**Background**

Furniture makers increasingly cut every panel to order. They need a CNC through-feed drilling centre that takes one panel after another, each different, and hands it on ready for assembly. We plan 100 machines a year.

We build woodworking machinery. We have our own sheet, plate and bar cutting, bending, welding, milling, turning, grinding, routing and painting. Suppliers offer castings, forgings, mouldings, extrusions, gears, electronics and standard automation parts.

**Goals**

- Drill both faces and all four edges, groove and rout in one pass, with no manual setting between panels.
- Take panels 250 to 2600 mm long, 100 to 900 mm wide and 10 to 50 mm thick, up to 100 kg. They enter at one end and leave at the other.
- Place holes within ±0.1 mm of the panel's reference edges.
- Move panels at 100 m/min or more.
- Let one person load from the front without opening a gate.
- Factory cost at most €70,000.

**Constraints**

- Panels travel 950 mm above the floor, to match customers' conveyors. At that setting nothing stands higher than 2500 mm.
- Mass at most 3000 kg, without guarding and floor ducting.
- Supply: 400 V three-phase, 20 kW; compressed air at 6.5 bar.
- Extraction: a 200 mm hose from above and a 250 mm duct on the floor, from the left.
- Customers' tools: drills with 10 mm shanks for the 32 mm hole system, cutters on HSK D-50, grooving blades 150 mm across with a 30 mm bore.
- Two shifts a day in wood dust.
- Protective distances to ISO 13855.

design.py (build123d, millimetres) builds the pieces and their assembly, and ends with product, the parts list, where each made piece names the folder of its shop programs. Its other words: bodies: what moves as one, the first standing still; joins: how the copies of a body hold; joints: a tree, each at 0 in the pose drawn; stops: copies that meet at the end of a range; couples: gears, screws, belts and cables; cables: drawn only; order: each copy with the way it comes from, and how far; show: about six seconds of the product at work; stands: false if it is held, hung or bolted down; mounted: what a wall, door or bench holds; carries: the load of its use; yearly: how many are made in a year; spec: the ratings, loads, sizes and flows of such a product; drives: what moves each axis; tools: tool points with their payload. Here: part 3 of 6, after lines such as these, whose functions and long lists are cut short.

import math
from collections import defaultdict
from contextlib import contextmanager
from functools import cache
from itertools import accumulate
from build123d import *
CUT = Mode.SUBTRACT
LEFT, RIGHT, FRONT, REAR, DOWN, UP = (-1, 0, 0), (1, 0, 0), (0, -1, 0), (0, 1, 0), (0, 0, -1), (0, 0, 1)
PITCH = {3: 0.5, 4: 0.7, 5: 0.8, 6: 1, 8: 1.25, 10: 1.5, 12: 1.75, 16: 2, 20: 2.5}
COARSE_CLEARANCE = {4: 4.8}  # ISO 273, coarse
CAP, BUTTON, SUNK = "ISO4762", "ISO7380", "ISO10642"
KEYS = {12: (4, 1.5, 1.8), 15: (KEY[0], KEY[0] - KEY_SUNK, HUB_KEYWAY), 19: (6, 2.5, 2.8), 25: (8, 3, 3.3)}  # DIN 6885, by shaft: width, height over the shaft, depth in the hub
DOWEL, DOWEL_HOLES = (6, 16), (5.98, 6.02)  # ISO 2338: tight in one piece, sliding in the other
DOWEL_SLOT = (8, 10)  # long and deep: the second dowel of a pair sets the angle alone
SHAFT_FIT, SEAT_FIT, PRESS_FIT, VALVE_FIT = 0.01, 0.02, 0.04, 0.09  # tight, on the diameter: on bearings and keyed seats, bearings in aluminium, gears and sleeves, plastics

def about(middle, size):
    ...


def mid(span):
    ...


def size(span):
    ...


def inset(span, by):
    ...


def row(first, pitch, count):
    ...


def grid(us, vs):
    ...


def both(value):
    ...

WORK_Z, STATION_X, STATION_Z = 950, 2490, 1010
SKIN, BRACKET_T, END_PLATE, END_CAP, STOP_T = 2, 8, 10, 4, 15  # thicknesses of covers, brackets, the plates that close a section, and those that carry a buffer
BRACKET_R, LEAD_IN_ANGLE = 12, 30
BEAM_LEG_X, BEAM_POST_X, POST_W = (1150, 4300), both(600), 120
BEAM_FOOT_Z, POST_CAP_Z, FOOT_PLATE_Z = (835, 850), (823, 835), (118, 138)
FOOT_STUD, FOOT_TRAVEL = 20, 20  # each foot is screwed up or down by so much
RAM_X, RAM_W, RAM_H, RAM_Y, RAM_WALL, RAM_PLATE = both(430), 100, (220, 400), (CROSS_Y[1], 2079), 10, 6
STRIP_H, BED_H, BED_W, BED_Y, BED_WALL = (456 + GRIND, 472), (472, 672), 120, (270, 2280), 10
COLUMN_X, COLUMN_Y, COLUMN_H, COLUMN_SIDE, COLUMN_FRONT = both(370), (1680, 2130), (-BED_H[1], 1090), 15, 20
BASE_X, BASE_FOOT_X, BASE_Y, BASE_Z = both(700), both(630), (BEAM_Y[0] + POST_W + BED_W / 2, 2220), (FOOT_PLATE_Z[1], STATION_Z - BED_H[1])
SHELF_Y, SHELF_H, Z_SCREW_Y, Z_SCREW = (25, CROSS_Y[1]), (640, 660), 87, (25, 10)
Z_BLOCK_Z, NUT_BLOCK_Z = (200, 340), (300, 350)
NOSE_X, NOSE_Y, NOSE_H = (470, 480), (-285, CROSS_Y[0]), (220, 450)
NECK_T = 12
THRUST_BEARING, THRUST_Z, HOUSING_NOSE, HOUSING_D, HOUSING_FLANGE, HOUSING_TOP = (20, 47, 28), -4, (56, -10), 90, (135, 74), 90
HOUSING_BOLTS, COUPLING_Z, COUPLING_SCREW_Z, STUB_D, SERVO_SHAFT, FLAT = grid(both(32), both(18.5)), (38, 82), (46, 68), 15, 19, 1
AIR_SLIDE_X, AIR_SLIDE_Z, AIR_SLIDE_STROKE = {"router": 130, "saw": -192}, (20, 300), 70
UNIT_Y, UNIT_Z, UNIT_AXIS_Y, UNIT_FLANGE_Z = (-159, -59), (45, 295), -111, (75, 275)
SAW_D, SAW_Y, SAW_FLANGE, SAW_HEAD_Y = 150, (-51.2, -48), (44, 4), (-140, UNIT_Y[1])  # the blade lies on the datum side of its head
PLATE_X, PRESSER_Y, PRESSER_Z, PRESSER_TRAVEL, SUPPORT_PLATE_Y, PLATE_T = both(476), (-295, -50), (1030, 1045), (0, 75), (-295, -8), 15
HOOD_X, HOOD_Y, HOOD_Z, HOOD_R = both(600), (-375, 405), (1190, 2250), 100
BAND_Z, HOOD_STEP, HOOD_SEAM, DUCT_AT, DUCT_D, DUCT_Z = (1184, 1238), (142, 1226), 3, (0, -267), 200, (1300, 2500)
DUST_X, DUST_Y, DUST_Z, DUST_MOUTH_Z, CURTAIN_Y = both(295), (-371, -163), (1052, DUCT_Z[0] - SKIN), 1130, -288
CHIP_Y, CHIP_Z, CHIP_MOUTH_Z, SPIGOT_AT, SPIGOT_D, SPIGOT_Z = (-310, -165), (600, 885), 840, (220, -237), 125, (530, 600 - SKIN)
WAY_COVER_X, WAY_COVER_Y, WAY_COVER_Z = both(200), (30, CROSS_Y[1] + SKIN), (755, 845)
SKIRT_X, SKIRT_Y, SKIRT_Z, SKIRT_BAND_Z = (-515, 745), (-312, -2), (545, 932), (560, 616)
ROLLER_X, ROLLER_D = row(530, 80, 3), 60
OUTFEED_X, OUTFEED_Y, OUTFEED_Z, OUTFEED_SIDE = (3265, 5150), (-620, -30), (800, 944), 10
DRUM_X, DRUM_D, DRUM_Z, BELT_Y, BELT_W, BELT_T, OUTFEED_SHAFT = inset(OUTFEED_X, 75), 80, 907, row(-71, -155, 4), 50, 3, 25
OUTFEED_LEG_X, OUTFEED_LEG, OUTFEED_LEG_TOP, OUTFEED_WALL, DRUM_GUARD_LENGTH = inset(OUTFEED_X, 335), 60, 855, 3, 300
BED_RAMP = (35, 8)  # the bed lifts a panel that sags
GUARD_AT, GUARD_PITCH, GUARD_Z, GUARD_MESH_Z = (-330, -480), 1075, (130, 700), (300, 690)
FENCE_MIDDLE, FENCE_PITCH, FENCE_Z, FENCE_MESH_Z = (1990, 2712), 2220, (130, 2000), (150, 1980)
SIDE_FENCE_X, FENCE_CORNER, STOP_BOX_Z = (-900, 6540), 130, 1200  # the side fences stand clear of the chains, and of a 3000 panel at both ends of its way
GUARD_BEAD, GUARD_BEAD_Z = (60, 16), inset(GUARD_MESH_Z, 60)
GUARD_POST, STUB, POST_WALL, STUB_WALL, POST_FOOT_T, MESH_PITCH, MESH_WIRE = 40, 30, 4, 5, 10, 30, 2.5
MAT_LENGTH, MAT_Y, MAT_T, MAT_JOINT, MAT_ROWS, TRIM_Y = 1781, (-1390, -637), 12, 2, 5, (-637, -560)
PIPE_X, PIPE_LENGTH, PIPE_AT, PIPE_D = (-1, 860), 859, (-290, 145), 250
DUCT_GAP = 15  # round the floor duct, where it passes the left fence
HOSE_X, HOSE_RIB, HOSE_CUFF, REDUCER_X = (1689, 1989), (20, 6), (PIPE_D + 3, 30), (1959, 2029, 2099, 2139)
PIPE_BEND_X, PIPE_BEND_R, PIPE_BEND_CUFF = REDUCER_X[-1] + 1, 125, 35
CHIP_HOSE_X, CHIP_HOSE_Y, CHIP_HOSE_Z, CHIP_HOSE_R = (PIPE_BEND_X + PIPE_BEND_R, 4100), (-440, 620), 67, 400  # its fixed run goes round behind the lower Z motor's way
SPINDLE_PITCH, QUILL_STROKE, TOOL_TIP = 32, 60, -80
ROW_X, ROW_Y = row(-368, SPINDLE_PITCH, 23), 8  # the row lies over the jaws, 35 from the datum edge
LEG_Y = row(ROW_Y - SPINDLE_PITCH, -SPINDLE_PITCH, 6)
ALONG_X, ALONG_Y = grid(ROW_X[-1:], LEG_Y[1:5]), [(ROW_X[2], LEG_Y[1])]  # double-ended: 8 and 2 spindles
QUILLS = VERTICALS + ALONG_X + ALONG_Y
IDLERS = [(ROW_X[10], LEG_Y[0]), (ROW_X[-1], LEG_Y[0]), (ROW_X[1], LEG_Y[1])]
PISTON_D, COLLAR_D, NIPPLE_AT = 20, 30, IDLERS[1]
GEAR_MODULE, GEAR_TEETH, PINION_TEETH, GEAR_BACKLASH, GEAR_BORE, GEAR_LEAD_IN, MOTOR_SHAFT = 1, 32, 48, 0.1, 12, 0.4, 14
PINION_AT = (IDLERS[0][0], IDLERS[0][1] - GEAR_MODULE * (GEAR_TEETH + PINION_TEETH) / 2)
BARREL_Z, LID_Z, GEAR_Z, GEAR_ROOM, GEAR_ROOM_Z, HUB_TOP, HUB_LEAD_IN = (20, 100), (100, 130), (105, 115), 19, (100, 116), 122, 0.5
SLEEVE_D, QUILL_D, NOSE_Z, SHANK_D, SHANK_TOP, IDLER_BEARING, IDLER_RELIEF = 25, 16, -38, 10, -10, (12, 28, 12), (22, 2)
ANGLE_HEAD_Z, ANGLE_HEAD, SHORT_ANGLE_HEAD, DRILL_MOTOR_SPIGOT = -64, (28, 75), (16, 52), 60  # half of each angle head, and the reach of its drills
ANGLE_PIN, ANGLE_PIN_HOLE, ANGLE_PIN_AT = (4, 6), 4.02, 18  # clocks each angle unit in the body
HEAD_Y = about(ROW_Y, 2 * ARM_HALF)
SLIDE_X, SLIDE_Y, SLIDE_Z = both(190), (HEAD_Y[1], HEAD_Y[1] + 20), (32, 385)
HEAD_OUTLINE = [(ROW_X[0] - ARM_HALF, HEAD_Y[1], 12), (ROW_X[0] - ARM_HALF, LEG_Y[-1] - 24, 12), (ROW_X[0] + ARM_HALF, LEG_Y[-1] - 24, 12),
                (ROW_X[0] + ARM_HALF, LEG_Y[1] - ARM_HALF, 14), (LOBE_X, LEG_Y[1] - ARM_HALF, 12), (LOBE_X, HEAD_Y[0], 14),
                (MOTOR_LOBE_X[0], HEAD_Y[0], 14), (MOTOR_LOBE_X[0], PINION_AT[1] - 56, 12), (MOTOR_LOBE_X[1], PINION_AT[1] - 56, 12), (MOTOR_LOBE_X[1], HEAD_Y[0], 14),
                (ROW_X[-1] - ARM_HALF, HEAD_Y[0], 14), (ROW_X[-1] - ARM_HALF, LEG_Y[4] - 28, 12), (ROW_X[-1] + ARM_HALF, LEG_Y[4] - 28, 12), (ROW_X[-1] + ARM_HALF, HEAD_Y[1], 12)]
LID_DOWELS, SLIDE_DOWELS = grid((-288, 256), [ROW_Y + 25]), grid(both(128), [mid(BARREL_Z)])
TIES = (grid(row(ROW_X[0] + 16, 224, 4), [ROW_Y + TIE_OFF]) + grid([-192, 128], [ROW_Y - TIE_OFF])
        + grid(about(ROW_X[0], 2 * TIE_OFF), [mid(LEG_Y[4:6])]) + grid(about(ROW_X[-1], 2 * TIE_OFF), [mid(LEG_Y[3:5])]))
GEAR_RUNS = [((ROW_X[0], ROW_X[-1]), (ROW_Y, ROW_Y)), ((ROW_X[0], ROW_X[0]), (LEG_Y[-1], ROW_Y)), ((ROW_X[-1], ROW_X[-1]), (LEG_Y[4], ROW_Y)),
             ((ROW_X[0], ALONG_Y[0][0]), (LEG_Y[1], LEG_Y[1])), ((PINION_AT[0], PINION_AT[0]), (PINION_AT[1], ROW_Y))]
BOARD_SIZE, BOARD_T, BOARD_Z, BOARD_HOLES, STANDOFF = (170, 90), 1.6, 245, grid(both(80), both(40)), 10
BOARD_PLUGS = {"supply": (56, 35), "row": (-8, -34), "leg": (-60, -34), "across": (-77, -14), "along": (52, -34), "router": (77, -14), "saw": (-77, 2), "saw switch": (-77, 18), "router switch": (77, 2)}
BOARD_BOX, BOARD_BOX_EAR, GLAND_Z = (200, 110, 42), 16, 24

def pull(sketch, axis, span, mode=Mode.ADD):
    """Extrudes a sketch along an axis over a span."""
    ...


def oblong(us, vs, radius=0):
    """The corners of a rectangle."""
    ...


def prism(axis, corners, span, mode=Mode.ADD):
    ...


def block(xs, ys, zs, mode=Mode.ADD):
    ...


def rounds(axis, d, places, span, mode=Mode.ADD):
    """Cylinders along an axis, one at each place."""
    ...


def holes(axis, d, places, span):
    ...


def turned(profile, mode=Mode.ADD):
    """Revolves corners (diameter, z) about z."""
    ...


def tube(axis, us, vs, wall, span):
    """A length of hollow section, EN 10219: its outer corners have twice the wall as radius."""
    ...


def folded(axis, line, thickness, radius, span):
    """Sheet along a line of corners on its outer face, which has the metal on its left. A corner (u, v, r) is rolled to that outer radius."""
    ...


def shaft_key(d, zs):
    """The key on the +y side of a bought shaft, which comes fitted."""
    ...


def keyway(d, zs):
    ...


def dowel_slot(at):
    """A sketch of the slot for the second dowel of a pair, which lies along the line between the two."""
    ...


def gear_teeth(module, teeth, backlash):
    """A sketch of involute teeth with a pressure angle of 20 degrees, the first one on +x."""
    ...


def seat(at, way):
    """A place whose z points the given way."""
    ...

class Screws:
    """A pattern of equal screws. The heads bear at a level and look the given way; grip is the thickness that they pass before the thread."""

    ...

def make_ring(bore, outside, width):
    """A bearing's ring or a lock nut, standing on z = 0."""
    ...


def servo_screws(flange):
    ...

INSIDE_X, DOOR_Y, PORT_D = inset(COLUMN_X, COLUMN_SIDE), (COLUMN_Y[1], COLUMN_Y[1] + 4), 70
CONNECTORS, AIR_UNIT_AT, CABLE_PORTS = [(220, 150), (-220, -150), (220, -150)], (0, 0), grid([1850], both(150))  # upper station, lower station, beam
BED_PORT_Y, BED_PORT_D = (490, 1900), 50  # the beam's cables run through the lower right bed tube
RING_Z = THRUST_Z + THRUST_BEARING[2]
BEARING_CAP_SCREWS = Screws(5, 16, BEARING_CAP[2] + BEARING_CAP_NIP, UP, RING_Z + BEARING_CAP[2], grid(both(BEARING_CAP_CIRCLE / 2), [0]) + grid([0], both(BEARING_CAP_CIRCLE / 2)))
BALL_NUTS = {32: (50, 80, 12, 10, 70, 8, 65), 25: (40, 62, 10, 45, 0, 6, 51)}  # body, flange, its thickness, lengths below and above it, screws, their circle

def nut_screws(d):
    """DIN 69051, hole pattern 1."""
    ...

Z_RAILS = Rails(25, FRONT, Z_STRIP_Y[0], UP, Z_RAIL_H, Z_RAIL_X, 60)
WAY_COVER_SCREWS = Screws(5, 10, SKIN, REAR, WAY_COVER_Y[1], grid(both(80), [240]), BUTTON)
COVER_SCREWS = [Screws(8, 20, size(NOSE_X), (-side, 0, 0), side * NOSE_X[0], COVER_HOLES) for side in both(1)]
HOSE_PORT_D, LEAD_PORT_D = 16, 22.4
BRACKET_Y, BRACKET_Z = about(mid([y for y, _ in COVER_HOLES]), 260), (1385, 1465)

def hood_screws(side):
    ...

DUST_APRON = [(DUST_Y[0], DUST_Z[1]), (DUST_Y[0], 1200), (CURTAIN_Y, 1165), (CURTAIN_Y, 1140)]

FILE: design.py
@cache
def make_dust_apron():
    with BuildPart() as apron:
        folded("x", DUST_APRON, SKIN, 2, inset(DUST_X, SKIN))
    return apron.part


@cache
def make_dust_lid():
    with BuildPart() as lid:
        prism("z", oblong(DUST_X, DUST_Y, 4), (DUST_Z[1], DUCT_Z[0]))
        holes("z", DUCT_D - 2 * SKIN, [DUCT_AT], (DUST_Z[1], DUCT_Z[0]))
    return lid.part


@cache
def make_dust_curtain():
    """Closes the nozzle's front, and is lifted to change a tool"""
    with BuildPart() as curtain:
        block(DUST_X, (CURTAIN_Y - SKIN, CURTAIN_Y), (DUST_Z[0], DUST_APRON[3][1] + 20))
    return curtain.part


@cache
def make_hood_bracket():
    """Drawn on the right, and turned round for the left"""
    with BuildPart() as bracket:
        folded("y", [(NOSE_X[1], BRACKET_Z[1]), (NOSE_X[1], BRACKET_Z[0]), (HOOD_X[1] - SKIN, BRACKET_Z[0]), (HOOD_X[1] - SKIN, BRACKET_Z[1])], BRACKET_T, BRACKET_R, BRACKET_Y)
        COVER_SCREWS[1].thread(BRACKET_T, Pos(0, 0, -STATION_Z))
        hood_screws(1).thread(BRACKET_T)
    return bracket.part


ROLLER_BAR_X, ROLLER_BAR_T = (NOSE_X[1] + BRACKET_T, SKIRT_X[1] - 20), 3
ROLLER_Z, ROLLER_Y = WORK_Z - ROLLER_D / 2, inset((SKIRT_Y[0] + SKIN, SKIRT_Y[1]), ROLLER_BAR_T)
ROLLER_SCREWS = [Screws(6, 16, ROLLER_BAR_T, way, y + way[1] * ROLLER_BAR_T, grid(ROLLER_X, [ROLLER_Z]), BUTTON) for way, y in zip((FRONT, REAR), ROLLER_Y)]
SKIRT_SCREWS = Screws(4, 10, SKIN, FRONT, SKIRT_Y[0], grid(both(NOSE_X[1] + BRACKET_T / 2), (640, 890)), BUTTON)


@cache
def make_skirt():
    """Four screws hold it. It draws off forward with its chip box, and the lower head's tools then lie open."""
    (x0, x1), (y0, y1) = SKIRT_X, SKIRT_Y
    with BuildPart() as skirt:
        folded("z", [(x0, y1), (x0, y0, 20), (x1, y0, 20), (x1, y1)], SKIN, 2, SKIRT_Z)
        prism("y", oblong((520, 670), (782, 820), 6), (y0, y0 + SKIN), CUT)  # hand hole
        holes("y", 13, ROLLER_SCREWS[0].places, (y0, y0 + SKIN))
        SKIRT_SCREWS.clearance()
    return skirt.part


@cache
def make_chip_box():
    """The lower nozzle. Its mouth lies under the support plate and looks at the tools"""
    (x0, x1), (front, rear) = DUST_X, CHIP_Y
    with BuildPart() as box:
        folded("z", [(x1, front), (x1, rear), (x0, rear), (x0, front)], SKIN, 2, CHIP_Z)
        block(DUST_X, (rear - 6, rear), (CHIP_MOUTH_Z, CHIP_Z[1]), CUT)
    return box.part


@cache
def make_chip_floor():
    with BuildPart() as floor:
        block(DUST_X, CHIP_Y, (SPIGOT_Z[1], CHIP_Z[0]))
        holes("z", SPIGOT_D - 2 * SKIN, [SPIGOT_AT], (SPIGOT_Z[1], CHIP_Z[0]))
    return floor.part


@cache
def make_chip_spigot():
    """Takes a 125 mm extraction hose"""
    with BuildPart() as spigot:
        turned(oblong((SPIGOT_D - 2 * SKIN, SPIGOT_D), SPIGOT_Z))
    return spigot.part


@cache
def make_way_cover():
    """Keeps chips off the lower Z rails and screw"""
    (front, rear), (low, top) = WAY_COVER_Y, WAY_COVER_Z
    with BuildPart() as cover:
        folded("x", [(rear, low), (rear, top), (front, top)], SKIN, 2, WAY_COVER_X)
        WAY_COVER_SCREWS.clearance(origin=Rot(0, 180, 0) * Pos(0, 0, -STATION_Z))
    return cover.part


@cache
def make_skirt_rim():
    (x0, x1), (y0, y1), zs = SKIRT_X, SKIRT_Y, (SKIRT_Z[1], WORK_Z - PLATE_T)
    with BuildPart() as rim:
        prism("z", [(x0, y1), (x0, y0, 20), (x1, y0, 20), (x1, y1)], zs)
        prism("z", oblong(inset(PLATE_X, 3), (SUPPORT_PLATE_Y[0] + 9, ROW_Y), 3), zs, CUT)
        prism("z", oblong((ROLLER_X[0] - 33, ROLLER_X[-1] + 33), (y0 + 14, y1 - 14), 3), zs, CUT)
    return rim.part


@cache
def make_bulkhead():
    with BuildPart() as bulkhead:
        block((NOSE_X[1], NOSE_X[1] + BRACKET_T), (SKIRT_Y[0] + SKIN, SKIRT_Y[1]), (SKIRT_Z[0] + 10, SKIRT_Z[1]))
        SKIRT_SCREWS.thread()
        COVER_SCREWS[0].thread(BRACKET_T, Rot(0, 180, 0) * Pos(0, 0, -STATION_Z))
    return bulkhead.part


@cache
def make_roller_bar():
    with BuildPart() as bar:
        block(ROLLER_BAR_X, (ROLLER_Y[1], SKIRT_Y[1]), (ROLLER_Z - 25, SKIRT_Z[1]))
        ROLLER_SCREWS[1].clearance()
    return bar.part


@cache
def make_skirt_band():
    with BuildPart() as band:
        block(inset(SKIRT_X, 20), (SKIRT_Y[0] - SKIN, SKIRT_Y[0]), SKIRT_BAND_Z)
    return band.part


@cache
def make_roller_axle():
    with BuildPart() as axle:
        rounds("y", 14, [(0, ROLLER_Z)], ROLLER_Y)
        for screws in ROLLER_SCREWS:
            screws.thread(origin=Pos(ROLLER_X[0], 0, 0))
    return axle.part


ROLLER_THREADS = [screws.listed(origin=Pos(ROLLER_X[0], 0, 0))[0] for screws in ROLLER_SCREWS]


@cache
def make_roller():
    """It idles, and only the panel turns it."""
    with BuildPart() as roller:
        rounds("y", ROLLER_D, [(0, ROLLER_Z)], inset(ROLLER_Y, 16))
        holes("y", 14.1, [(0, ROLLER_Z)], ROLLER_Y)
    return roller.part


# ---------------------------------------------------------------- Outfeed

BEARING_SCREWS = Screws(10, 25, 15, UP, 15, grid(both(49.5), [0]))
FLANGE_BEARINGS = [[seat((x, y, DRUM_Z), way) for y, way in zip(OUTFEED_Y, (FRONT, REAR))] for x in DRUM_X]
GEARMOTOR_SCREWS = Screws(8, 16, 8, FRONT, OUTFEED_Y[0] - 8, grid([DRUM_X[1] - 150], (865, 915)))
STOP_BUTTON_AT, OUTFEED_LEG_Y = (3460, 885), inset(OUTFEED_Y, OUTFEED_SIDE + OUTFEED_LEG / 2)
DRUM_GUARDS = [Pos(), Pos(sum(OUTFEED_X), sum(OUTFEED_Y), 0) * Rot(0, 0, 180)]
DRUM_GUARD_SCREWS = Screws(5, 10, SKIN, DOWN, OUTFEED_Z[0] - SKIN, grid((OUTFEED_X[0] + 40, OUTFEED_X[0] + DRUM_GUARD_LENGTH - 30), inset(OUTFEED_Y, OUTFEED_SIDE / 2)), BUTTON)
SHAFT_Y = (OUTFEED_Y[0] - 145, OUTFEED_Y[1] + 36)
HUB_Y, DRIVE_KEY = (OUTFEED_Y[0] - 130, OUTFEED_Y[0] - 50), (7, 63)  # the gear motor's hollow shaft; the height and length of its key, DIN 6885
HUB_COLLAR, HUB_SCREW_Z = (45, size(HUB_Y) + 1, size(HUB_Y) + 15), size(HUB_Y) + 8
BED_TOP, RAMP_FOOT = DRUM_Z + DRUM_D / 2, OUTFEED_Z[1] - BED_RAMP[1] - 2
STOP_BOX, STOP_BOX_EAR, OUTFEED_STOP = (66, 50), 18, seat((STOP_BUTTON_AT[0], OUTFEED_Y[0], STOP_BUTTON_AT[1]), FRONT)
STOP_BOX_SCREWS = Screws(4, 10, 4, UP, 4, grid(both((STOP_BOX[0] + STOP_BOX_EAR) / 2), [0]), BUTTON)


@cache
def make_outfeed_side():
    ys = OUTFEED_Y[0], OUTFEED_Y[0] + OUTFEED_SIDE
    with BuildPart() as side:
        prism("y", oblong(OUTFEED_X, OUTFEED_Z, 3)[:3] + [(OUTFEED_X[0] + BED_RAMP[0] + 3, OUTFEED_Z[1]), (OUTFEED_X[0], RAMP_FOOT)], ys)
        holes("y", 34, grid(DRUM_X, [DRUM_Z]), ys)
        STOP_BOX_SCREWS.thread(OUTFEED_SIDE, OUTFEED_STOP.inverse())
        for front, _ in FLANGE_BEARINGS:
            BEARING_SCREWS.thread(OUTFEED_SIDE, front.inverse())
        GEARMOTOR_SCREWS.thread(OUTFEED_SIDE)
        for place in DRUM_GUARDS:
            DRUM_GUARD_SCREWS.thread(origin=place.inverse())
    return side.part


@cache
def make_drum_guard():
    """Keeps fingers from where the belts run onto the drums."""
    x, z = OUTFEED_X[0] - SKIN, OUTFEED_Z[0] - SKIN
    with BuildPart() as guard:
        folded("y", [(x, RAMP_FOOT), (x, z), (OUTFEED_X[0] + DRUM_GUARD_LENGTH, z)], SKIN, 2, OUTFEED_Y)
        DRUM_GUARD_SCREWS.clearance()
    return guard.part


@cache
def make_outfeed_leg():
    with BuildPart() as leg:
        tube("z", both(OUTFEED_LEG / 2), both(OUTFEED_LEG / 2), OUTFEED_WALL, (FOOT_PLATE_Z[1], OUTFEED_LEG_TOP))
    return leg.part


@cache
def make_outfeed_tie():
    with BuildPart() as tie:
        tube("y", both(25), both(25), OUTFEED_WALL, inset(OUTFEED_LEG_Y, OUTFEED_LEG / 2))
    return tie.part


@cache
def make_slider_bed():
    """The belts' fabric backs slide on its bare top."""
    zs, (length, drop) = (OUTFEED_Z[1], BED_TOP), BED_RAMP
    with BuildPart() as bed:
        folded("y", [(OUTFEED_X[1], BED_TOP), (OUTFEED_X[0] + length, BED_TOP), (OUTFEED_X[0], BED_TOP - drop)], size(zs), 3, inset(OUTFEED_Y, 3))
        for x, y in grid(DRUM_X, BELT_Y):
            prism("z", oblong(about(x, 52), about(y, 2 * DRUM_RIM[2] + 6), 3), zs, CUT)
    return bed.part


@cache
def drive_key_outline():
    with BuildSketch(mode=Mode.PRIVATE) as sketch:
        with Locations((0, mid(HUB_Y))):
            SlotOverall(DRIVE_KEY[1], KEYS[OUTFEED_SHAFT][0], rotation=90)
    top = OUTFEED_SHAFT / 2 + KEYS[OUTFEED_SHAFT][1]
    return sketch.sketch, "z", (top - DRIVE_KEY[0], top)


def make_drive_key():
    with BuildPart() as key:
        pull(*drive_key_outline())
    return key.part


def make_outfeed_shaft(ys, keyed=False):
    with BuildPart() as shaft:
        rounds("y", OUTFEED_SHAFT, [(0, 0)], ys)
        if keyed:
            pull(*drive_key_outline(), CUT)
    return shaft.part


def make_gearmotor_hub():
    """Slides on over the key, which carries the torque. The set screw in its collar keeps it in place."""
    (d, under, top), bore = HUB_COLLAR, OUTFEED_SHAFT + 0.02
    with BuildPart() as hub:
        turned([(bore, 0), (40, 0), (40, under), (d, under), (d, top), (bore, top)])
        keyway(OUTFEED_SHAFT, (0, top))
        holes("y", 6, [(0, HUB_SCREW_Z)], (-d / 2, 0))
    return hub.part


DRUM_BORE, DRUM_RIM, DRUM_HUB, DRUM_SCREW_Z = OUTFEED_SHAFT + 0.03, (85, 25.2, 29), (50, 46), 38  # the rims keep the belt on its track
DRUM_PROFILE = [(DRUM_BORE, 0.5 - DRUM_RIM[2]), (DRUM_BORE + 1, -DRUM_RIM[2]), (DRUM_RIM[0], -DRUM_RIM[2]), (DRUM_RIM[0], -DRUM_RIM[1]), (DRUM_D, -DRUM_RIM[1]), (DRUM_D, DRUM_RIM[1]), DRUM_RIM[:2],
                DRUM_RIM[::2], (DRUM_HUB[0], DRUM_RIM[2]), (DRUM_HUB[0], DRUM_HUB[1] - 1), (DRUM_HUB[0] - 2, DRUM_HUB[1]), (DRUM_BORE, DRUM_HUB[1])]


@cache
def make_belt_drum():
    with BuildPart() as drum:
        turned(DRUM_PROFILE)
        holes("y", 6, [(0, DRUM_SCREW_Z)], (-25, 0))
    return drum.part


@cache
def make_flange_housing():
    with BuildPart() as housing:
        with BuildSketch():
            with Locations(*BEARING_SCREWS.places):
                Circle(15)
            Circle(34)
            make_hull()
        extrude(amount=BEARING_SCREWS.grip)
        rounds("z", 62, [(0, 0)], (0, 27))
        holes("z", 34.1, [(0, 0)], (0, 27))
        BEARING_SCREWS.clearance()
    return housing.part


RING_SCREW_Z = 31


@cache
def make_flange_ring():
    """Its set screw locks it to the shaft."""
    with BuildPart() as ring:
        turned(oblong((OUTFEED_SHAFT + 0.02, 34), (0, 35)))
        holes("y", 6, [(0, RING_SCREW_Z)], (-17, 0))
    return ring.part


@cache
def make_gearmotor():
    x, y = DRUM_X[1], OUTFEED_Y[0]
    with BuildPart() as case:
        prism("y", oblong(about(x, 110), (DRUM_Z - 85, DRUM_Z + 38), 12), HUB_Y)
        rounds("z", 110, [(x, y - 90)], (DRUM_Z - 300, DRUM_Z - 85))
        block((x - 130, x - 50), (y - 60, y - 50), (850, 930))  # torque arm
        block((x - 130, x - 120), (y - 60, y), (850, 930))
        block((x - 166, x - 120), (y - 8, y), (850, 930))
        holes("y", 40.1, [(x, DRUM_Z)], HUB_Y)
        GEARMOTOR_SCREWS.clearance()
    return case.part


@cache
def make_stop_button():
    """Mushroom head for a 22 mm hole; z = 0 is the panel's face."""
    with BuildPart() as button:
        turned([(0, -40), (22, -40), (22, 0), (29, 0), (29, 10), (18, 10), (18, 20), (40, 20), (40, 32, 9), (0, 32)])
    return button.part


@cache
def make_stop_box():
    """z = 0 is the face that it is screwed to, and its cable enters at -y. Box and lid are drawn as one"""
    half, high = STOP_BOX[0] / 2, STOP_BOX[1]
    with BuildPart() as box:
        prism("z", oblong(both(half), both(half), 6), (0, high))
        prism("z", oblong(both(half + STOP_BOX_EAR), both(10), 4), (0, STOP_BOX_SCREWS.grip))
        block(both(half - 3), both(half - 3), (3, high - 3), CUT)
        holes("z", LEAD_PORT_D, [(0, 0)], (high - 3, high))
        STOP_BOX_SCREWS.clearance()
    return box.part


# ---------------------------------------------------------------- Guards, each about the middle of a post

POST_SCREW_Z, LUG_DROP = (155, 205), 30


def mesh_screws(zs):
    """Into the face of a post that looks at the machine. The lugs of two panels share a post at different heights."""
    return [Screws(4, 8, 3, REAR, GUARD_POST / 2 + 3, grid([0], [z - k * LUG_DROP for z in inset(zs, 130)]), BUTTON) for k in range(2)]


POST_SCREWS = Screws(5, 10, POST_WALL, FRONT, -GUARD_POST / 2, grid([0], POST_SCREW_Z), BUTTON)
POST_STOPS = [Plane((0, -GUARD_POST / 2, STOP_BOX_Z), x_dir=way, z_dir=FRONT).location for way in (UP, DOWN)]
STUB_SLOT, STUB_SLOT_Z = (50, 8), 85


@cache
def make_guard_post(zs, mesh):
    with BuildPart() as post:
        tube("z", both(GUARD_POST / 2), both(GUARD_POST / 2), POST_WALL, zs)
        POST_SCREWS.clearance()
        for screws in mesh_screws(mesh):
            screws.thread(POST_WALL)
        if zs == FENCE_Z:
            STOP_BOX_SCREWS.thread(POST_WALL, POST_STOPS[0].inverse())
    return post.part


STUB_FACE = POST_WALL - GUARD_POST / 2


def stub_slot():
    with BuildSketch(mode=Mode.PRIVATE) as sketch:
        with Locations((0, STUB_SLOT_Z)):
            SlotOverall(*STUB_SLOT, rotation=90)
    return sketch.sketch


@cache
def make_post_stub():
    with BuildPart() as stub:
        tube("z", both(STUB / 2), (STUB_FACE, STUB_FACE + STUB), STUB_WALL, (POST_FOOT_T, 230))
        POST_SCREWS.thread(STUB_WALL)
        pull(stub_slot(), "y", about(STUB_FACE, 2 * STUB_WALL + 2), CUT)
    return stub.part


@cache
def make_post_foot():
    with BuildPart() as foot:
        prism("z", oblong(both(30), (-72, 98), 5), (0, POST_FOOT_T))
        holes("z", 11, grid([0], (-54, 80)), (0, POST_FOOT_T))  # floor anchors
    return foot.part


def mesh_span(length):
    return GUARD_POST / 2 + 3, length - GUARD_POST / 2 - 3


def ladder(us, vs, gaps, along):
    """A face of wires side by side, held by the two wires at their ends."""
    def frame(a, b):
        return Wire.make_polygon(oblong(*(a, b)[::along]))

    pitch = (size(vs) - MESH_WIRE) / gaps
    return Face(frame(us, vs), [frame(inset(us, MESH_WIRE), (v, v + pitch - MESH_WIRE)) for v in row(vs[0] + MESH_WIRE, pitch, gaps)])


def wires(sketch, y, xs, zs):
    """One layer of a mesh, with its front at y. The low guard has a V bead along each edge."""
    if zs != GUARD_MESH_Z:
        return pull(sketch, "y", (y, y + MESH_WIRE))
    wide, deep = GUARD_BEAD
    line = [(y, zs[0]), *[(y - out, z + up) for z in GUARD_BEAD_Z for out, up in ((0, -wide / 2), (deep, 0), (0, wide / 2))], (y, zs[1])]
    pull(sketch, "y", (y - deep - 1, y + MESH_WIRE + 1))
    prism("x", line + [(u + MESH_WIRE, v) for u, v in line[::-1]], inset(xs, -1), Mode.INTERSECT)


def duct_notch():
    """Lets the floor duct through the middle bay of the left fence."""
    middle, half = FENCE_MIDDLE[1] - FENCE_CORNER - FENCE_PITCH - PIPE_AT[0], PIPE_D / 2 + DUCT_GAP
    block(about(middle, 2 * half), about(GUARD_POST / 2 + 3, 20), (0, PIPE_AT[1] + half), CUT)


@cache
def make_mesh_uprights(length, zs, duct=False):
    """Welded wire between two posts that are length apart. The wire is square here"""
    xs, y = mesh_span(length), GUARD_POST / 2 + 3
    with BuildPart() as mesh:
        wires(ladder(zs, xs, round(size(xs) / MESH_PITCH), -1), y, xs, zs)
        if duct:
            duct_notch()
    return mesh.part


@cache
def make_mesh_cross_wires(length, zs, duct=False):
    """With the lugs that go to the posts."""
    xs, y = mesh_span(length), GUARD_POST / 2 + 3
    with BuildPart() as mesh:
        wires(ladder(xs, zs, round(size(zs) / MESH_PITCH), 1), y - MESH_WIRE, xs, zs)
        if duct:
            duct_notch()
        for screws, x, edge in zip(mesh_screws(zs), (0, length), xs):
            for _, z in screws.places:
                block(sorted((x + math.copysign(10, x - edge), edge + math.copysign(1, edge - x))), (y - 3, y), about(z, 22))
            screws.clearance(origin=Pos(-x, 0, 0))
    return mesh.part

@cache
def make_safety_mat():
    """Its studs are drawn as ribs"""
    with BuildPart() as mat:
        block((0, MAT_LENGTH), MAT_Y, (0, MAT_T))
        with Locations(*[(MAT_LENGTH / 2, y, MAT_T) for y in row(MAT_Y[0] + 25, 25, 29)]):
            Box(MAT_LENGTH - 30, 9, 3, mode=CUT)
    return mat.part


TRIM_SECTION = [(TRIM_Y[0], 0), (TRIM_Y[1], 0), (TRIM_Y[1], 3), (TRIM_Y[0] + 16, MAT_T + 3), (TRIM_Y[0] - 10, MAT_T + 3), (TRIM_Y[0] - 10, MAT_T), (TRIM_Y[0], MAT_T)]


@cache
def make_mat_trim():
    with BuildPart() as trim:
        prism("x", TRIM_SECTION, (0, MAT_LENGTH))
    return trim.part


@cache
def make_pipe():
    """The lower extraction. The shop's plant draws from its left end."""
    with BuildPart() as pipe:
        turned(oblong((PIPE_D - 2, PIPE_D), (0, PIPE_LENGTH)))
    return pipe.part


@cache
def make_pipe_hose():
    """Ribbed between two plain cuffs, which are stretched onto pipe and cone."""
    (pitch, high), length, (wall, cuff), bore = HOSE_RIB, size(HOSE_X), HOSE_CUFF, PIPE_D - 0.3
    ribs = [corner for z in row(cuff, pitch, round((length - 2 * cuff) / pitch)) for corner in ((wall, z), (wall + 2 * high, z + pitch / 2))]
    with BuildPart() as hose:
        turned([(bore, length), (bore, 0), (wall, 0), *ribs, (wall, length - cuff), (wall, length)])
    return hose.part


def make_hose_clip():
    with BuildPart() as clip:
        rounds("x", HOSE_CUFF[0] + 2, [(0, 0)], both(6))
        block(both(7), both(14), (HOSE_CUFF[0] / 2 - 1, HOSE_CUFF[0] / 2 + 11))  # the worm's housing
        holes("x", HOSE_CUFF[0], [(0, 0)], both(7))
    return clip.part


@cache
def make_pipe_reducer():
    outside = [(d, x - REDUCER_X[0]) for d, x in zip((PIPE_D, PIPE_D, SPIGOT_D, SPIGOT_D), REDUCER_X)]
    with BuildPart() as reducer:
        turned(outside + [(d - 2, z) for d, z in outside[::-1]])
    return reducer.part


@cache
def make_pipe_clip():
    """Joins two lengths of pipe or ends one, and stands on the floor."""
    with BuildPart() as clip:
        rounds("x", PIPE_D + 8, [(0, 0)], both(16))
        block(both(16), both(70), (-PIPE_AT[1], -100))
        block(both(12), both(9), (PIPE_D / 2, PIPE_D / 2 + 20))
        holes("x", PIPE_D, [(0, 0)], both(16))
    return clip.part


@cache
def make_pipe_bend():
    """Its socket goes over the cone's neck up to a shoulder, and it turns the chip hose to the rear"""
    r, cuff = PIPE_BEND_R, PIPE_BEND_CUFF
    with BuildPart() as bend:
        with BuildSketch(Plane.YZ):
            Circle(SPIGOT_D / 2)
            Circle(SPIGOT_D / 2 - 1, mode=CUT)
        revolve(axis=Axis((0, r, 0), UP), revolution_arc=90)
        with Locations(seat((r, r, 0), REAR)):
            add(make_ring(SPIGOT_D - 2, SPIGOT_D, cuff))
        with BuildPart(mode=Mode.PRIVATE) as socket:
            turned([(SPIGOT_D - 2, 0), (SPIGOT_D + 2, 0), (SPIGOT_D + 2, cuff), (SPIGOT_D, cuff), (SPIGOT_D, 1), (SPIGOT_D - 2, 1)])
        add(seat((0, 0, 0), LEFT) * socket.part)
    return bend.part


@cache
def make_floor_clip():
    """Holds the chip hose, and is plugged to the floor"""
    with BuildPart() as clip:
        rounds("x", SPIGOT_D + 6, [(0, CHIP_HOSE_Z)], both(12))
        block(both(12), both(70), (0, 4))
        block(both(9), both(7), (CHIP_HOSE_Z, CHIP_HOSE_Z + SPIGOT_D / 2 + 14))
        holes("x", SPIGOT_D, [(0, CHIP_HOSE_Z)], both(12))
    return clip.part


# ---------------------------------------------------------------- Z slides and drill heads

Z_BLOCK_SCREWS = Z_RAILS.block_screws(Z_BLOCK_Z, 20, 13.5)
NUT_BLOCK_SCREWS = Screws(8, 25, 11, FRONT, SLIDE_Y[1] - 11, grid(both(54), inset(NUT_BLOCK_Z, 12)))
BODY_SCREWS = Screws(8, 25, 11, REAR, SLIDE_Y[0] + 11, grid(both(160) + both(64), (46, 84)))
LID_SCREWS = Screws(6, 35, size(LID_Z) - 6.5, UP, LID_Z[1] - 6.5, TIES)
DRILL_MOTOR_SCREWS = Screws(6, 20, 10, UP, 10, grid(both(44), both(44)))
DRILL_MOTOR, Z_NUT = Pos(*PINION_AT, LID_Z[1]), Pos(0, Z_SCREW_Y, NUT_BLOCK_Z[1])
AIR_SLIDE_SCREWS = Screws(6, 20, 10, FRONT, HEAD_Y[0] - 10, grid(both(58), inset(BARREL_Z, 14)))
UNIT_SCREWS = Screws(6, 20, 10, FRONT, UNIT_Y[1] - 10, grid(both(44), (90, 260)))
BLADE_SCREW, SAW_Z = Screws(8, 20, SAW_FLANGE[1], REAR, SAW_Y[1] + SAW_FLANGE[1], [(0, TOOL_TIP + SAW_D / 2)], BUTTON), TOOL_TIP + SAW_D / 2
IDLER_SEAT = IDLER_BEARING[1] - SEAT_FIT
BOARD = seat((0, SLIDE_Y[0] - STANDOFF, BOARD_Z), FRONT)
BOARD_SCREWS = Screws(3, 6, BOARD_T, UP, BOARD_T, BOARD_HOLES)
BOARD_BOX_SCREWS = Screws(4, 12, 4, UP, 4 - STANDOFF, grid(both((BOARD_BOX[0] + BOARD_BOX_EAR) / 2), [0]))
ANGLE_PINS = [(x + ANGLE_PIN_AT, y) for x, y in ALONG_X] + [(x, y + ANGLE_PIN_AT) for x, y in ALONG_Y]
VALVE_BANKS = {23: Pos(mid((ROW_X[0], ROW_X[-1])), ROW_Y, LID_Z[1]), 6: Pos(ROW_X[0], mid((LEG_Y[0], LEG_Y[-1])), LID_Z[1]) * Rot(0, 0, 90),
               4: Pos(ROW_X[-1], mid((LEG_Y[1], LEG_Y[4])), LID_Z[1]) * Rot(0, 0, 90), 1: Pos(*ALONG_Y[0], LID_Z[1])}  # by their number of valves


def valve_screws(count):
    """Between the valves, and close enough to keep each O-ring squeezed."""
    return Screws(4, 25, 18, UP, 18, grid({23: row(-336, 96, 8), 6: both(64), 4: both(32), 1: both(9)}[count], [9]))


@cache
def make_z_slide():
    with BuildPart() as slide:
        prism("y", oblong(SLIDE_X, SLIDE_Z, 8), SLIDE_Y)
        for screws in (Z_BLOCK_SCREWS, NUT_BLOCK_SCREWS, BODY_SCREWS):
            screws.clearance(size(SLIDE_Y) - screws.grip)
        holes("y", 3, [(x, BOARD_Z + z) for x, z in BOARD_HOLES], (SLIDE_Y[0], SLIDE_Y[0] + 8))
        holes("y", DOWEL_HOLES[1], SLIDE_DOWELS[:1], SLIDE_Y)
        pull(dowel_slot(SLIDE_DOWELS[1]), "y", (SLIDE_Y[0], SLIDE_Y[0] + DOWEL_SLOT[1]), CUT)
        BOARD_BOX_SCREWS.thread(origin=BOARD.inverse())
    return slide.part


@cache
def make_nut_block():
    with BuildPart() as holder:
        block(both(70), (SLIDE_Y[1], SLIDE_Y[1] + 54), NUT_BLOCK_Z)
        holes("z", BALL_NUTS[25][0], [(0, Z_SCREW_Y)], NUT_BLOCK_Z)
        nut_screws(25).thread(origin=Z_NUT.inverse())
        NUT_BLOCK_SCREWS.thread()
    return holder.part


@cache
def make_drill_body():
    with BuildPart() as body:
        prism("z", HEAD_OUTLINE, BARREL_Z)
        holes("z", DOWEL_HOLES[0], LID_DOWELS, (BARREL_Z[1] - DOWEL[1] / 2 - 2, BARREL_Z[1]))
        holes("y", DOWEL_HOLES[0], SLIDE_DOWELS, (HEAD_Y[1] - DOWEL[1] / 2 - 2, HEAD_Y[1]))
        holes("z", ANGLE_PIN_HOLE, ANGLE_PINS, (BARREL_Z[0], BARREL_Z[0] + ANGLE_PIN[1] + 2))
        holes("z", SLEEVE_D, QUILLS, BARREL_Z)
        holes("z", IDLER_SEAT, IDLERS, (BARREL_Z[1] - IDLER_BEARING[2], BARREL_Z[1]))
        holes("z", IDLER_RELIEF[0], IDLERS, (BARREL_Z[1] - IDLER_BEARING[2] - IDLER_RELIEF[1], BARREL_Z[1]))
        LID_SCREWS.thread()
        BODY_SCREWS.thread()
        for x in AIR_SLIDE_X.values():
            AIR_SLIDE_SCREWS.thread(origin=Pos(-x, 0, 0))
    return body.part


@cache
def make_gear_lid():
    """Closes the greased gear room. The valves stand on it, and their air goes down through the hollow hubs."""
    with BuildPart() as lid:
        prism("z", HEAD_OUTLINE, LID_Z)
        for xs, ys in GEAR_RUNS:
            prism("z", oblong(inset(xs, -GEAR_ROOM), inset(ys, -GEAR_ROOM), 12), GEAR_ROOM_Z, CUT)
        holes("z", DRILL_MOTOR_SPIGOT, [PINION_AT], LID_Z)
        holes("z", GEAR_BORE, QUILLS, (LID_Z[0], HUB_TOP + 1))
        with Locations(*[(x, y, GEAR_ROOM_Z[1] + HUB_LEAD_IN / 2) for x, y in QUILLS]):
            Cone(GEAR_BORE / 2 + HUB_LEAD_IN, GEAR_BORE / 2, HUB_LEAD_IN, mode=CUT)
        holes("z", DOWEL_HOLES[1], LID_DOWELS[:1], LID_Z)
        pull(dowel_slot(LID_DOWELS[1]), "z", (LID_Z[0], LID_Z[0] + DOWEL_SLOT[1]), CUT)
        holes("z", 4.2, QUILLS, LID_Z)
        holes("z", 6, [NIPPLE_AT], LID_Z)
        LID_SCREWS.clearance(6.5)
        DRILL_MOTOR_SCREWS.thread(origin=DRILL_MOTOR.inverse())
        for count, place in VALVE_BANKS.items():
            valve_screws(count).thread(origin=place.inverse())
    return lid.part


@cache
def make_grease_nipple():
    """DIN 71412, M6."""
    with BuildPart() as nipple:
        turned([(0, -6), (6, -6), (6, 3), (4.5, 5), (4.5, 6.5), (6.5, 8), (4.5, 10), (0, 10)])
        with BuildSketch():
            RegularPolygon(3.5, 6, major_radius=False)
        extrude(amount=3)
    return nipple.part


@cache
def make_gear(teeth, bore, keyed=False):
    with BuildPart() as gear:
        pull(gear_teeth(GEAR_MODULE, teeth, GEAR_BACKLASH), "z", GEAR_Z)
        holes("z", bore, [(0, 0)], GEAR_Z)
        chamfer([edge for edge in gear.edges().filter_by(GeomType.CIRCLE) if edge.is_closed], GEAR_LEAD_IN)
        if keyed:
            keyway(bore, GEAR_Z)
    return gear.part


IDLER_PIN_PROFILE = [(0, BARREL_Z[1] - IDLER_BEARING[2]), (GEAR_BORE - 1, BARREL_Z[1] - IDLER_BEARING[2]), (GEAR_BORE + SHAFT_FIT, BARREL_Z[1] - IDLER_BEARING[2] + 1), (GEAR_BORE + SHAFT_FIT, BARREL_Z[1]),
                     (15, BARREL_Z[1]), (15, GEAR_Z[0]), (GEAR_BORE + PRESS_FIT, GEAR_Z[0]), (GEAR_BORE + PRESS_FIT, GEAR_Z[1] - 1), (GEAR_BORE - 1, GEAR_Z[1]), (0, GEAR_Z[1])]


@cache
def make_idler_pin():
    with BuildPart() as pin:
        turned(IDLER_PIN_PROFILE)
    return pin.part


@cache
def make_spindle_sleeve(from_above):
    """The spindle units hold their bearings, seals, spline and return spring. A collar stops them in the body."""
    d = SLEEVE_D + PRESS_FIT
    if from_above:
        outside = [(d - 2, 0), (d, 2), (d, BARREL_Z[1]), (COLLAR_D, BARREL_Z[1]), (COLLAR_D, BARREL_Z[1] + 3)]
    else:
        outside = [(COLLAR_D, 0), (COLLAR_D, BARREL_Z[0]), (d, BARREL_Z[0]), (d, BARREL_Z[1] + 1), (d - 2, BARREL_Z[1] + 3)]
    with BuildPart() as sleeve:
        turned([(QUILL_D + 0.1, 0), *outside, (15.1, BARREL_Z[1] + 3), (15.1, 96), (PISTON_D + 0.1, 96), (PISTON_D + 0.1, 14), (QUILL_D + 0.1, 14)])
        if not from_above:
            block((COLLAR_D / 2 - 2, ANGLE_PIN_AT + 4), both(4), (BARREL_Z[0] - 6, BARREL_Z[0]))
            rounds("z", ANGLE_PIN[0], [(ANGLE_PIN_AT, 0)], (BARREL_Z[0], BARREL_Z[0] + ANGLE_PIN[1]))
    return sleeve.part


@cache
def make_spindle_hub(low):
    """Carries the gear on a key; the gear is warmed to 120 C and drops on, so no force goes through the bearings. Its splined shaft reaches down to low, inside the quill. The lip of its rotary seal runs in the lid, and is drawn as a plain spigot"""
    with BuildPart() as hub:
        turned([(0, low), (8, low), (8, 88), (PISTON_D, 88), (PISTON_D, 95.9), (15, 95.9), (15, GEAR_Z[0]), (GEAR_BORE + SHAFT_FIT, GEAR_Z[0]), (GEAR_BORE + SHAFT_FIT, GEAR_Z[1]), (GEAR_BORE - 0.1, GEAR_Z[1] + 0.5), (GEAR_BORE - 0.1, HUB_TOP), (4, HUB_TOP), (4, 88), (0, 88)])
        shaft_key(GEAR_BORE, inset(GEAR_Z, 1))
    return hub.part


QUILL_PISTON = [(QUILL_D, 14.1 + QUILL_STROKE), (PISTON_D, 14.1 + QUILL_STROKE), (PISTON_D, 87.9), (8.1, 87.9), (8.1, 12), (0, 12)]


@cache
def make_spindle_quill():
    with BuildPart() as quill:
        turned([(0, SHANK_TOP), (SHANK_D, SHANK_TOP), (SHANK_D, NOSE_Z), (QUILL_D, NOSE_Z)] + QUILL_PISTON)  # takes a 10 mm shank
    return quill.part


@cache
def make_drill_bit():
    with BuildPart() as bit:
        turned([(0, TOOL_TIP), (8, TOOL_TIP + 2), (8, NOSE_Z - 4), (SHANK_D, NOSE_Z - 3), (SHANK_D, SHANK_TOP), (0, SHANK_TOP)])
        for side in both(1):
            block(sorted((side * 1.2, side * 5)), sorted((0, side * 5)), (TOOL_TIP, NOSE_Z - 7), CUT)  # straight flutes
    return bit.part


@cache
def make_angle_head(half):
    """The quill of a horizontal unit, with its bevel gears 1:1."""
    with BuildPart() as head:
        turned([(0, -20), (QUILL_D, -20)] + QUILL_PISTON)
        prism("x", oblong(both(15), (TOOL_TIP, -8), 5), both(half))
        holes("x", 16.1, [(0, ANGLE_HEAD_Z)], both(half))
        holes("z", 8.1, [(0, 0)], (ANGLE_HEAD_Z, BARREL_Z[0]))
    return head.part


@cache
def make_angle_spindle(half, reach):
    """Two spindles in one, each with its drill."""
    with BuildPart() as spindle:
        rounds("x", 16, [(0, ANGLE_HEAD_Z)], both(half + 10))
        rounds("x", 8, [(0, ANGLE_HEAD_Z)], both(reach))
    return spindle.part


@cache
def make_drill_motor():
    with BuildPart() as motor:
        prism("z", oblong(both(54), both(54), 8), (0, 10))
        prism("z", [(s * u, s * v) for s in (1, -1) for u, v in ((52, -26), (52, 26), (26, 52), (-26, 52))], (10, 200))
        rounds("z", 104, [(0, 0)], (200, 245))
        block(both(25), (-78, -52), (120, 185))  # terminal box
        rounds("z", DRILL_MOTOR_SPIGOT - 0.04, [(0, 0)], (-4, 0))
        holes("z", 18.1, [(0, 0)], (-4, 190))
        DRILL_MOTOR_SCREWS.clearance()
    return motor.part


@cache
def make_drill_motor_shaft():
    low, high = [z - LID_Z[1] for z in GEAR_Z]
    with BuildPart() as shaft:
        turned([(0, low), (MOTOR_SHAFT - 1, low), (MOTOR_SHAFT + 0.04, low + 1), (MOTOR_SHAFT + 0.04, high), (18, high), (18, 180), (0, 180)])
    return shaft.part


@cache
def make_valve_bank(count):
    """Made to order for the spindles' pitch, with coarse holes, which take up the scatter over the length of the row."""
    half = count * SPINDLE_PITCH / 2
    with BuildPart() as bank:
        block(both(half - 0.5), both(15), (0, 18))
        with Locations(*[(x, -6, 35) for x in row(SPINDLE_PITCH / 2 - half, SPINDLE_PITCH, count)]):
            Box(22, 17, 34)
        valve_screws(count).clearance(series=COARSE_CLEARANCE)
    return bank.part


@cache
def make_valve_board():
    with BuildPart() as board:
        prism("z", oblong(both(BOARD_SIZE[0] / 2), both(BOARD_SIZE[1] / 2)), (0, BOARD_T))
        holes("z", 3.2, BOARD_HOLES, (0, BOARD_T))
    return board.part


def gland(plug):
    """Where a plug's lead leaves the board's box, and the way that it looks."""
    (u, v), (x, y, _) = BOARD_PLUGS[plug], BOARD_BOX
    return {"supply": ((u, y / 2), REAR), "row": ((u, -y / 2), FRONT)}.get(plug, ((math.copysign(x / 2, u), v), RIGHT if u > 0 else LEFT))


@cache
def make_board_box():
    """Its gasket seals on the slide, and each lead has a gland; they aren't drawn"""
    (x, y, high), floor = BOARD_BOX, -STANDOFF
    with BuildPart() as box:
        prism("z", oblong(both(x / 2), both(y / 2), 6), (floor, floor + high))
        prism("z", oblong(both(x / 2 + BOARD_BOX_EAR), both(10), 4), (floor, floor + BOARD_BOX_SCREWS.grip))
        prism("z", oblong(both(x / 2 - SKIN), both(y / 2 - SKIN), 4), (floor, floor + high - SKIN), CUT)
        with Locations(*[seat((*at, GLAND_Z), way) for at, way in map(gland, BOARD_PLUGS)]):
            Cylinder(4, 3 * SKIN, mode=CUT)
        BOARD_BOX_SCREWS.clearance()
    return box.part


@cache
def make_standoff():
    """z = 0 is the face that carries the board."""
    with BuildPart() as standoff:
        with BuildSketch():
            RegularPolygon(2.75, 6, major_radius=False)
        extrude(amount=-STANDOFF)
        rounds("z", 3, [(0, 0)], (-STANDOFF - 6, -STANDOFF))
        holes("z", 3, [(0, 0)], (-6, 0))
    return standoff.part


@cache
def make_air_slide_base():
    y = HEAD_Y[0]
    with BuildPart() as base:
        block(both(66), (y - 10, y), AIR_SLIDE_Z)
        block(both(30), (y - 22, y - 10), AIR_SLIDE_Z)
        prism("z", oblong(both(26), (y - 35, y + 17), 5), (AIR_SLIDE_Z[1], AIR_SLIDE_Z[1] + 110))  # cylinder
        AIR_SLIDE_SCREWS.clearance()
    return base.part


@cache
def make_air_slide_table():
    y = HEAD_Y[0]
    with BuildPart() as table:
        block(both(50), (UNIT_Y[1], y - 11), (UNIT_FLANGE_Z[0], AIR_SLIDE_Z[1] - 0.1))
        block(both(30.1), (y - 22.1, y), AIR_SLIDE_Z, CUT)
        UNIT_SCREWS.thread()
    return table.part


def tool_motor():
    prism("z", oblong(both(37), UNIT_Y, 8), UNIT_Z)
    block(both(50), (UNIT_Y[1] - 10, UNIT_Y[1]), UNIT_FLANGE_Z)
    prism("z", oblong(both(30), inset(UNIT_Y, 14), 8), (UNIT_Z[1], UNIT_Z[1] + 35))  # fan and plug
    UNIT_SCREWS.clearance()


@cache
def make_router_case():
    with BuildPart() as case:
        tool_motor()
        rounds("z", 70, [(0, UNIT_AXIS_Y)], (10, UNIT_Z[0]))
        holes("z", 50.1, [(0, UNIT_AXIS_Y)], (10, 250))
    return case.part


@cache
def make_router_shaft():
    with BuildPart() as shaft:
        turned([(38, 8), (50, 8), (50, 245), (0, 245), (0, 35), (35.3, 35)])  # HSK D-50 seat
    return shaft.part


@cache
def make_router_tool():
    with BuildPart() as tool:
        turned([(0, TOOL_TIP), (12, TOOL_TIP), (12, -46), (38, -46), (42, -42), (42, -26), (32, -26), (32, -12), (50, -12), (50, 8), (38, 8), (35.5, 33), (0, 33)])
    return tool.part


@cache
def make_saw_case():
    with BuildPart() as case:
        tool_motor()
        prism("y", oblong(both(28), (SAW_Z - 22, UNIT_Z[0] + 10), 10), SAW_HEAD_Y)
        holes("y", 30.1, [(0, SAW_Z)], (SAW_HEAD_Y[0] + 10, SAW_HEAD_Y[1]))
    return case.part


@cache
def make_saw_arbor():
    with BuildPart() as arbor:
        rounds("y", 29.98, [(0, SAW_Z)], (SAW_HEAD_Y[0] + 12, SAW_Y[1] - 0.2))
        rounds("y", SAW_FLANGE[0], [(0, SAW_Z)], (SAW_HEAD_Y[1] + 1, SAW_Y[0]))
        BLADE_SCREW.thread()
    return arbor.part


@cache
def make_saw_blade():
    """It cuts counterclockwise as seen from its screw, which the drag so tightens."""
    teeth = [((drop - SAW_D / 2) * math.cos(turn), SAW_Z + (SAW_D / 2 - drop) * math.sin(turn)) for k in range(24) for turn, drop in ((k * math.pi / 12, 0), (k * math.pi / 12 + 0.02, 7))]
    with BuildPart() as blade:
        prism("y", teeth, SAW_Y)
        holes("y", 30, [(0, SAW_Z)], SAW_Y)
    return blade.part


@cache
def make_blade_washer():
    with BuildPart() as washer:
        rounds("y", SAW_FLANGE[0], [(0, SAW_Z)], (SAW_Y[1], SAW_Y[1] + SAW_FLANGE[1]))
        BLADE_SCREW.clearance()
    return washer.part


STANDOFF_THREADS = [{"male": male, "d": 3, "pitch": PITCH[3], "from": [0, 0, z], "to": [0, 0, z - 6]} for male, z in ((False, 0), (True, -STANDOFF))]


# ---------------------------------------------------------------- Assembly, step by step

PLACES, BODIES, SCREW_SIZES = defaultdict(list), defaultdict(list, frame=[]), {}
ORDER, JOINS, JOINTS, STOPS, COUPLES, DRIVES, TOOLS, CABLES, MOUNTED = [], [], [], [], [], [], [], [], []
STEPS = [ORDER]


class Site:
    """A body and the frame in which its pieces are drawn. Fitting a piece gives its copy a name, a place, a body and a step of the order."""

    def __init__(self, body, frame=Pos()):
        self.body, self.frame = body, frame

    def at(self, place, body=None):
        return Site(body or self.body, self.frame * place)

    def point(self, at):
        return [round(v, 3) for v in (self.frame * Pos(*at)).position]

    def way(self, way):
        return [round(b - a, 6) for a, b in zip((self.frame * Pos()).position, (self.frame * Pos(*way)).position)]

    def place(self, piece, place=Pos()):
        PLACES[piece].append(self.frame * place)
        BODIES[self.body].append(f"{piece}-{len(PLACES[piece])}")
        return BODIES[self.body][-1]

    def step(self, copies, way, travel, then=None):
        """The copies come from that way; then is a further move, outward."""
        moves = {"path": [self.way([travel * v for v in way]), self.way(then)]} if then else {"from": self.way(way), "travel": travel}
        STEPS[-1].append({"put": list(copies), **moves})

    def fit(self, piece, way, travel, place=Pos(), **joins):
        """Puts one copy in from that way. Further words name a join, and the copy or copies that it goes to."""
        copy = self.place(piece, place)
        self.step([copy], way, travel)
        for kind, others in joins.items():
            JOINS.extend([copy, other, kind] for other in ([others] if isinstance(others, str) else others))
        return copy

    def fit_all(self, piece, way, travel, places, then=None):
        copies = [self.place(piece, place) for place in places]
        self.step(copies, way, travel, then)
        return copies

    def screw(self, screws, travel=None, then=None):
        """Each screw is set with threadlocker, which also seals those in the air table."""
        SCREW_SIZES[screws.name] = f"{screws.kind} M{screws.d}x{screws.length}"
        return self.fit_all(screws.name, screws.way, travel or screws.length + (14 if screws.kind == CAP else 2), screws.seats, then)

    def bearing(self, name, place, turning):
        """The outer ring on this body and the inner ring on the turning one."""
        return self.place(f"{name} outer ring", place), Site(turning.body, self.frame).place(f"{name} inner ring", place)

    @contextmanager
    def group(self, name, way, travel):
        """What is fitted inside is built on the bench, and then comes in as one."""
        STEPS.append([])
        yield
        steps = STEPS.pop()
        STEPS[-1].append({"group": name, "steps": steps})
        self.step([f"@{name}"], way, travel)

    def joint(self, kind, name, at, axis, travel=None, after=None):
        """A joint on this body, and the site of the body that it moves. After names what must move aside for its whole travel."""
        words = {"range": travel and list(travel), "after": after}
        JOINTS.append({"name": name, "type": kind, "on": self.body, "moves": name, "at": self.point(at), "axis": self.way(axis), **{word: value for word, value in words.items() if value}})
        return Site(name, self.frame)

    def via(self, *corners):
        """Corners of a cable's way on this body."""
        return [(self.body, Vector(self.point(at))) for at in corners]


def press(pairs):
    JOINS.extend([a, b, "press"] for a, b in pairs)


def drive(site, by, rated, peak, speed, brake=False):
    DRIVES.append({"joint": site.body, "by": list(by), "rated": rated, "peak": peak, "speed": speed, "brake": brake})


def stop(site, at, *between):
    STOPS.append({"joint": site.body, "at": at, "between": list(between)})


def couple(follower, driver, between, **words):
    COUPLES.append({"follows": follower.body, "drive": driver.body, "between": list(between), **words})


WORLD, STATION = Site("frame"), Site("frame", Pos(STATION_X, 0, 0))
SIDES = {"lower": STATION.at(Pos(0, 0, STATION_Z) * Rot(0, 180, 0)), "upper": STATION.at(Pos(0, 0, STATION_Z))}
TURN, HANDS = Rot(0, 0, 180), (("Left", -1), ("Right", 1))


def turned_about(x, y):
    return Pos(x, y, 0) * TURN * Pos(-x, -y, 0)


def fit_foot(site, place, welded_to):
    site.fit("Foot plate", DOWN, 30, place, weld=welded_to)
    return place * Pos(0, 0, FOOT_PLATE_Z[1] + FOOT_TRAVEL)


def fit_bed(site, column, bases=()):
    """Two tubes with the rails' seats, beside the column."""
    tubes = []
    for x, wall in zip(RAM_X, column):
        side = (math.copysign(1, x), 0, 0)
        tubes.append(site.fit("Bed tube", side, 30, Pos(x, 0, 0), weld=[wall, *bases]))
        site.fit("Bed strip", DOWN, 30, Pos(x, 0, 0), weld=tubes[-1])
        site.fit("Tube cap", FRONT, 20, Pos(x, BED_Y[0], mid(BED_H)), weld=tubes[-1])
        site.fit("Bed end", REAR, 20, Pos(x, 0, 0), weld=tubes[-1])
    site.fit("Bed tie", FRONT, 200, weld=tubes)
    site.fit("Chain tray", RIGHT, 20, weld=tubes[1])
    return tubes


def build_gooseneck():
    upper = SIDES["upper"]
    with WORLD.group("gooseneck", UP, 100):
        front = upper.fit("Column front", UP, 10)
        walls = [upper.fit("Column side", way, 20, Pos(x, 0, 0), weld=front) for way, x in ((LEFT, 0), (RIGHT, size(COLUMN_X) - COLUMN_SIDE))]
        for way, h in ((DOWN, COLUMN_H[0]), (UP, COLUMN_H[1] - END_PLATE)):
            upper.fit("Column cap", way, 20, Pos(0, 0, h), weld=[front, *walls])
        low, high = fit_bed(SIDES["lower"], walls[::-1]), fit_bed(upper, walls)
        for x, wall, bed in zip((COLUMN_X[0], COLUMN_X[1] - NECK_T), walls, high):
            upper.fit("Neck cheek", UP, 500, Pos(x, 0, 0), weld=[wall, bed])
        bases, feet = [STATION.fit("Base tube", DOWN, 30, Pos(0, y, 0), weld=low) for y in BASE_Y], []
        for y, base in zip(BASE_Y, bases):
            for x, foot_x, way, shift in zip(BASE_X, BASE_FOOT_X, (LEFT, RIGHT), (0, END_CAP)):
                STATION.fit("Tube cap", way, 20, Pos(x + shift, y, mid(BASE_Z)) * Rot(0, 0, -90), weld=base)
                feet.append(fit_foot(STATION, Pos(foot_x, y, 0), base))
        for x in BEAM_POST_X:
            post = STATION.fit("Beam post", FRONT, 30, Pos(x, 0, 0), weld=bases[0])
            STATION.fit("Post cap", UP, 30, Pos(x, 0, 0), weld=post)
        MOUNTED.extend(STATION.fit_all("Levelling foot", DOWN, 45, feet))
    for side, wall in zip(SIDES.values(), walls):
        side.fit("Port bush", RIGHT, 20, seat((COLUMN_X[1], *CABLE_PORTS[1]), RIGHT), press=wall)
    for x, y, way, holder in zip((RAM_X[1] + BED_W / 2, INSIDE_X[1]), BED_PORT_Y, (RIGHT, LEFT), (low[0], walls[1])):
        upper.fit("Bed bush", way, 15, seat((x, y, -mid(BED_H)), way), press=holder)


def fit_rails(site, piece, rails):
    site.fit_all(piece, rails.way, 30, rails.places([rails.span[0]]))
    site.screw(rails.screws)


def fit_screw_drive(site, name, axis, d, motor, screws, nut_site, nut_place):
    """Housing, thrust bearing, ball screw, coupling and motor. The site is the drive's own frame."""
    spin = site.joint("hinge", f"{name} screw", (0, 0, 10), UP)
    with site.group(f"{name} housing", UP, 20):
        housing = site.fit("Screw housing", UP, 10)
        rings = site.bearing("Thrust bearing", Pos(0, 0, THRUST_Z), spin)
        site.step(rings, UP, 100)
        JOINS.append([rings[0], housing, "press"])
        site.fit("Bearing cap", UP, 70)
        site.screw(BEARING_CAP_SCREWS, 90)
    site.screw(screws)
    screw, nut = spin.place(f"{axis} ball screw"), nut_site.place(f"{axis} ball nut", nut_place)
    site.step([screw, nut], DOWN, 90, (0, -400, 0) if axis == "Z" else None)
    spin.fit("Lock nut", UP, 70, Pos(0, 0, RING_Z))
    spin.fit("Coupling", UP, 60)
    motor_at = Pos(0, 0, HOUSING_TOP)
    case, shaft = site.place(f"{motor} case", motor_at), spin.place(f"{motor} shaft", motor_at)
    site.step([case, shaft], UP, 40)
    site.at(motor_at).screw(servo_screws(100))
    spin.fit_all("Set screw", FRONT, 75, [seat((0, FLAT - shaft_d / 2 - 10, z), FRONT) for shaft_d, z in zip((STUB_D, SERVO_SHAFT), COUPLING_SCREW_Z)])
    couple(spin, nut_site, (screw, nut), ratio=360 / d[1], unit=True)
    return spin, (case, shaft), screw
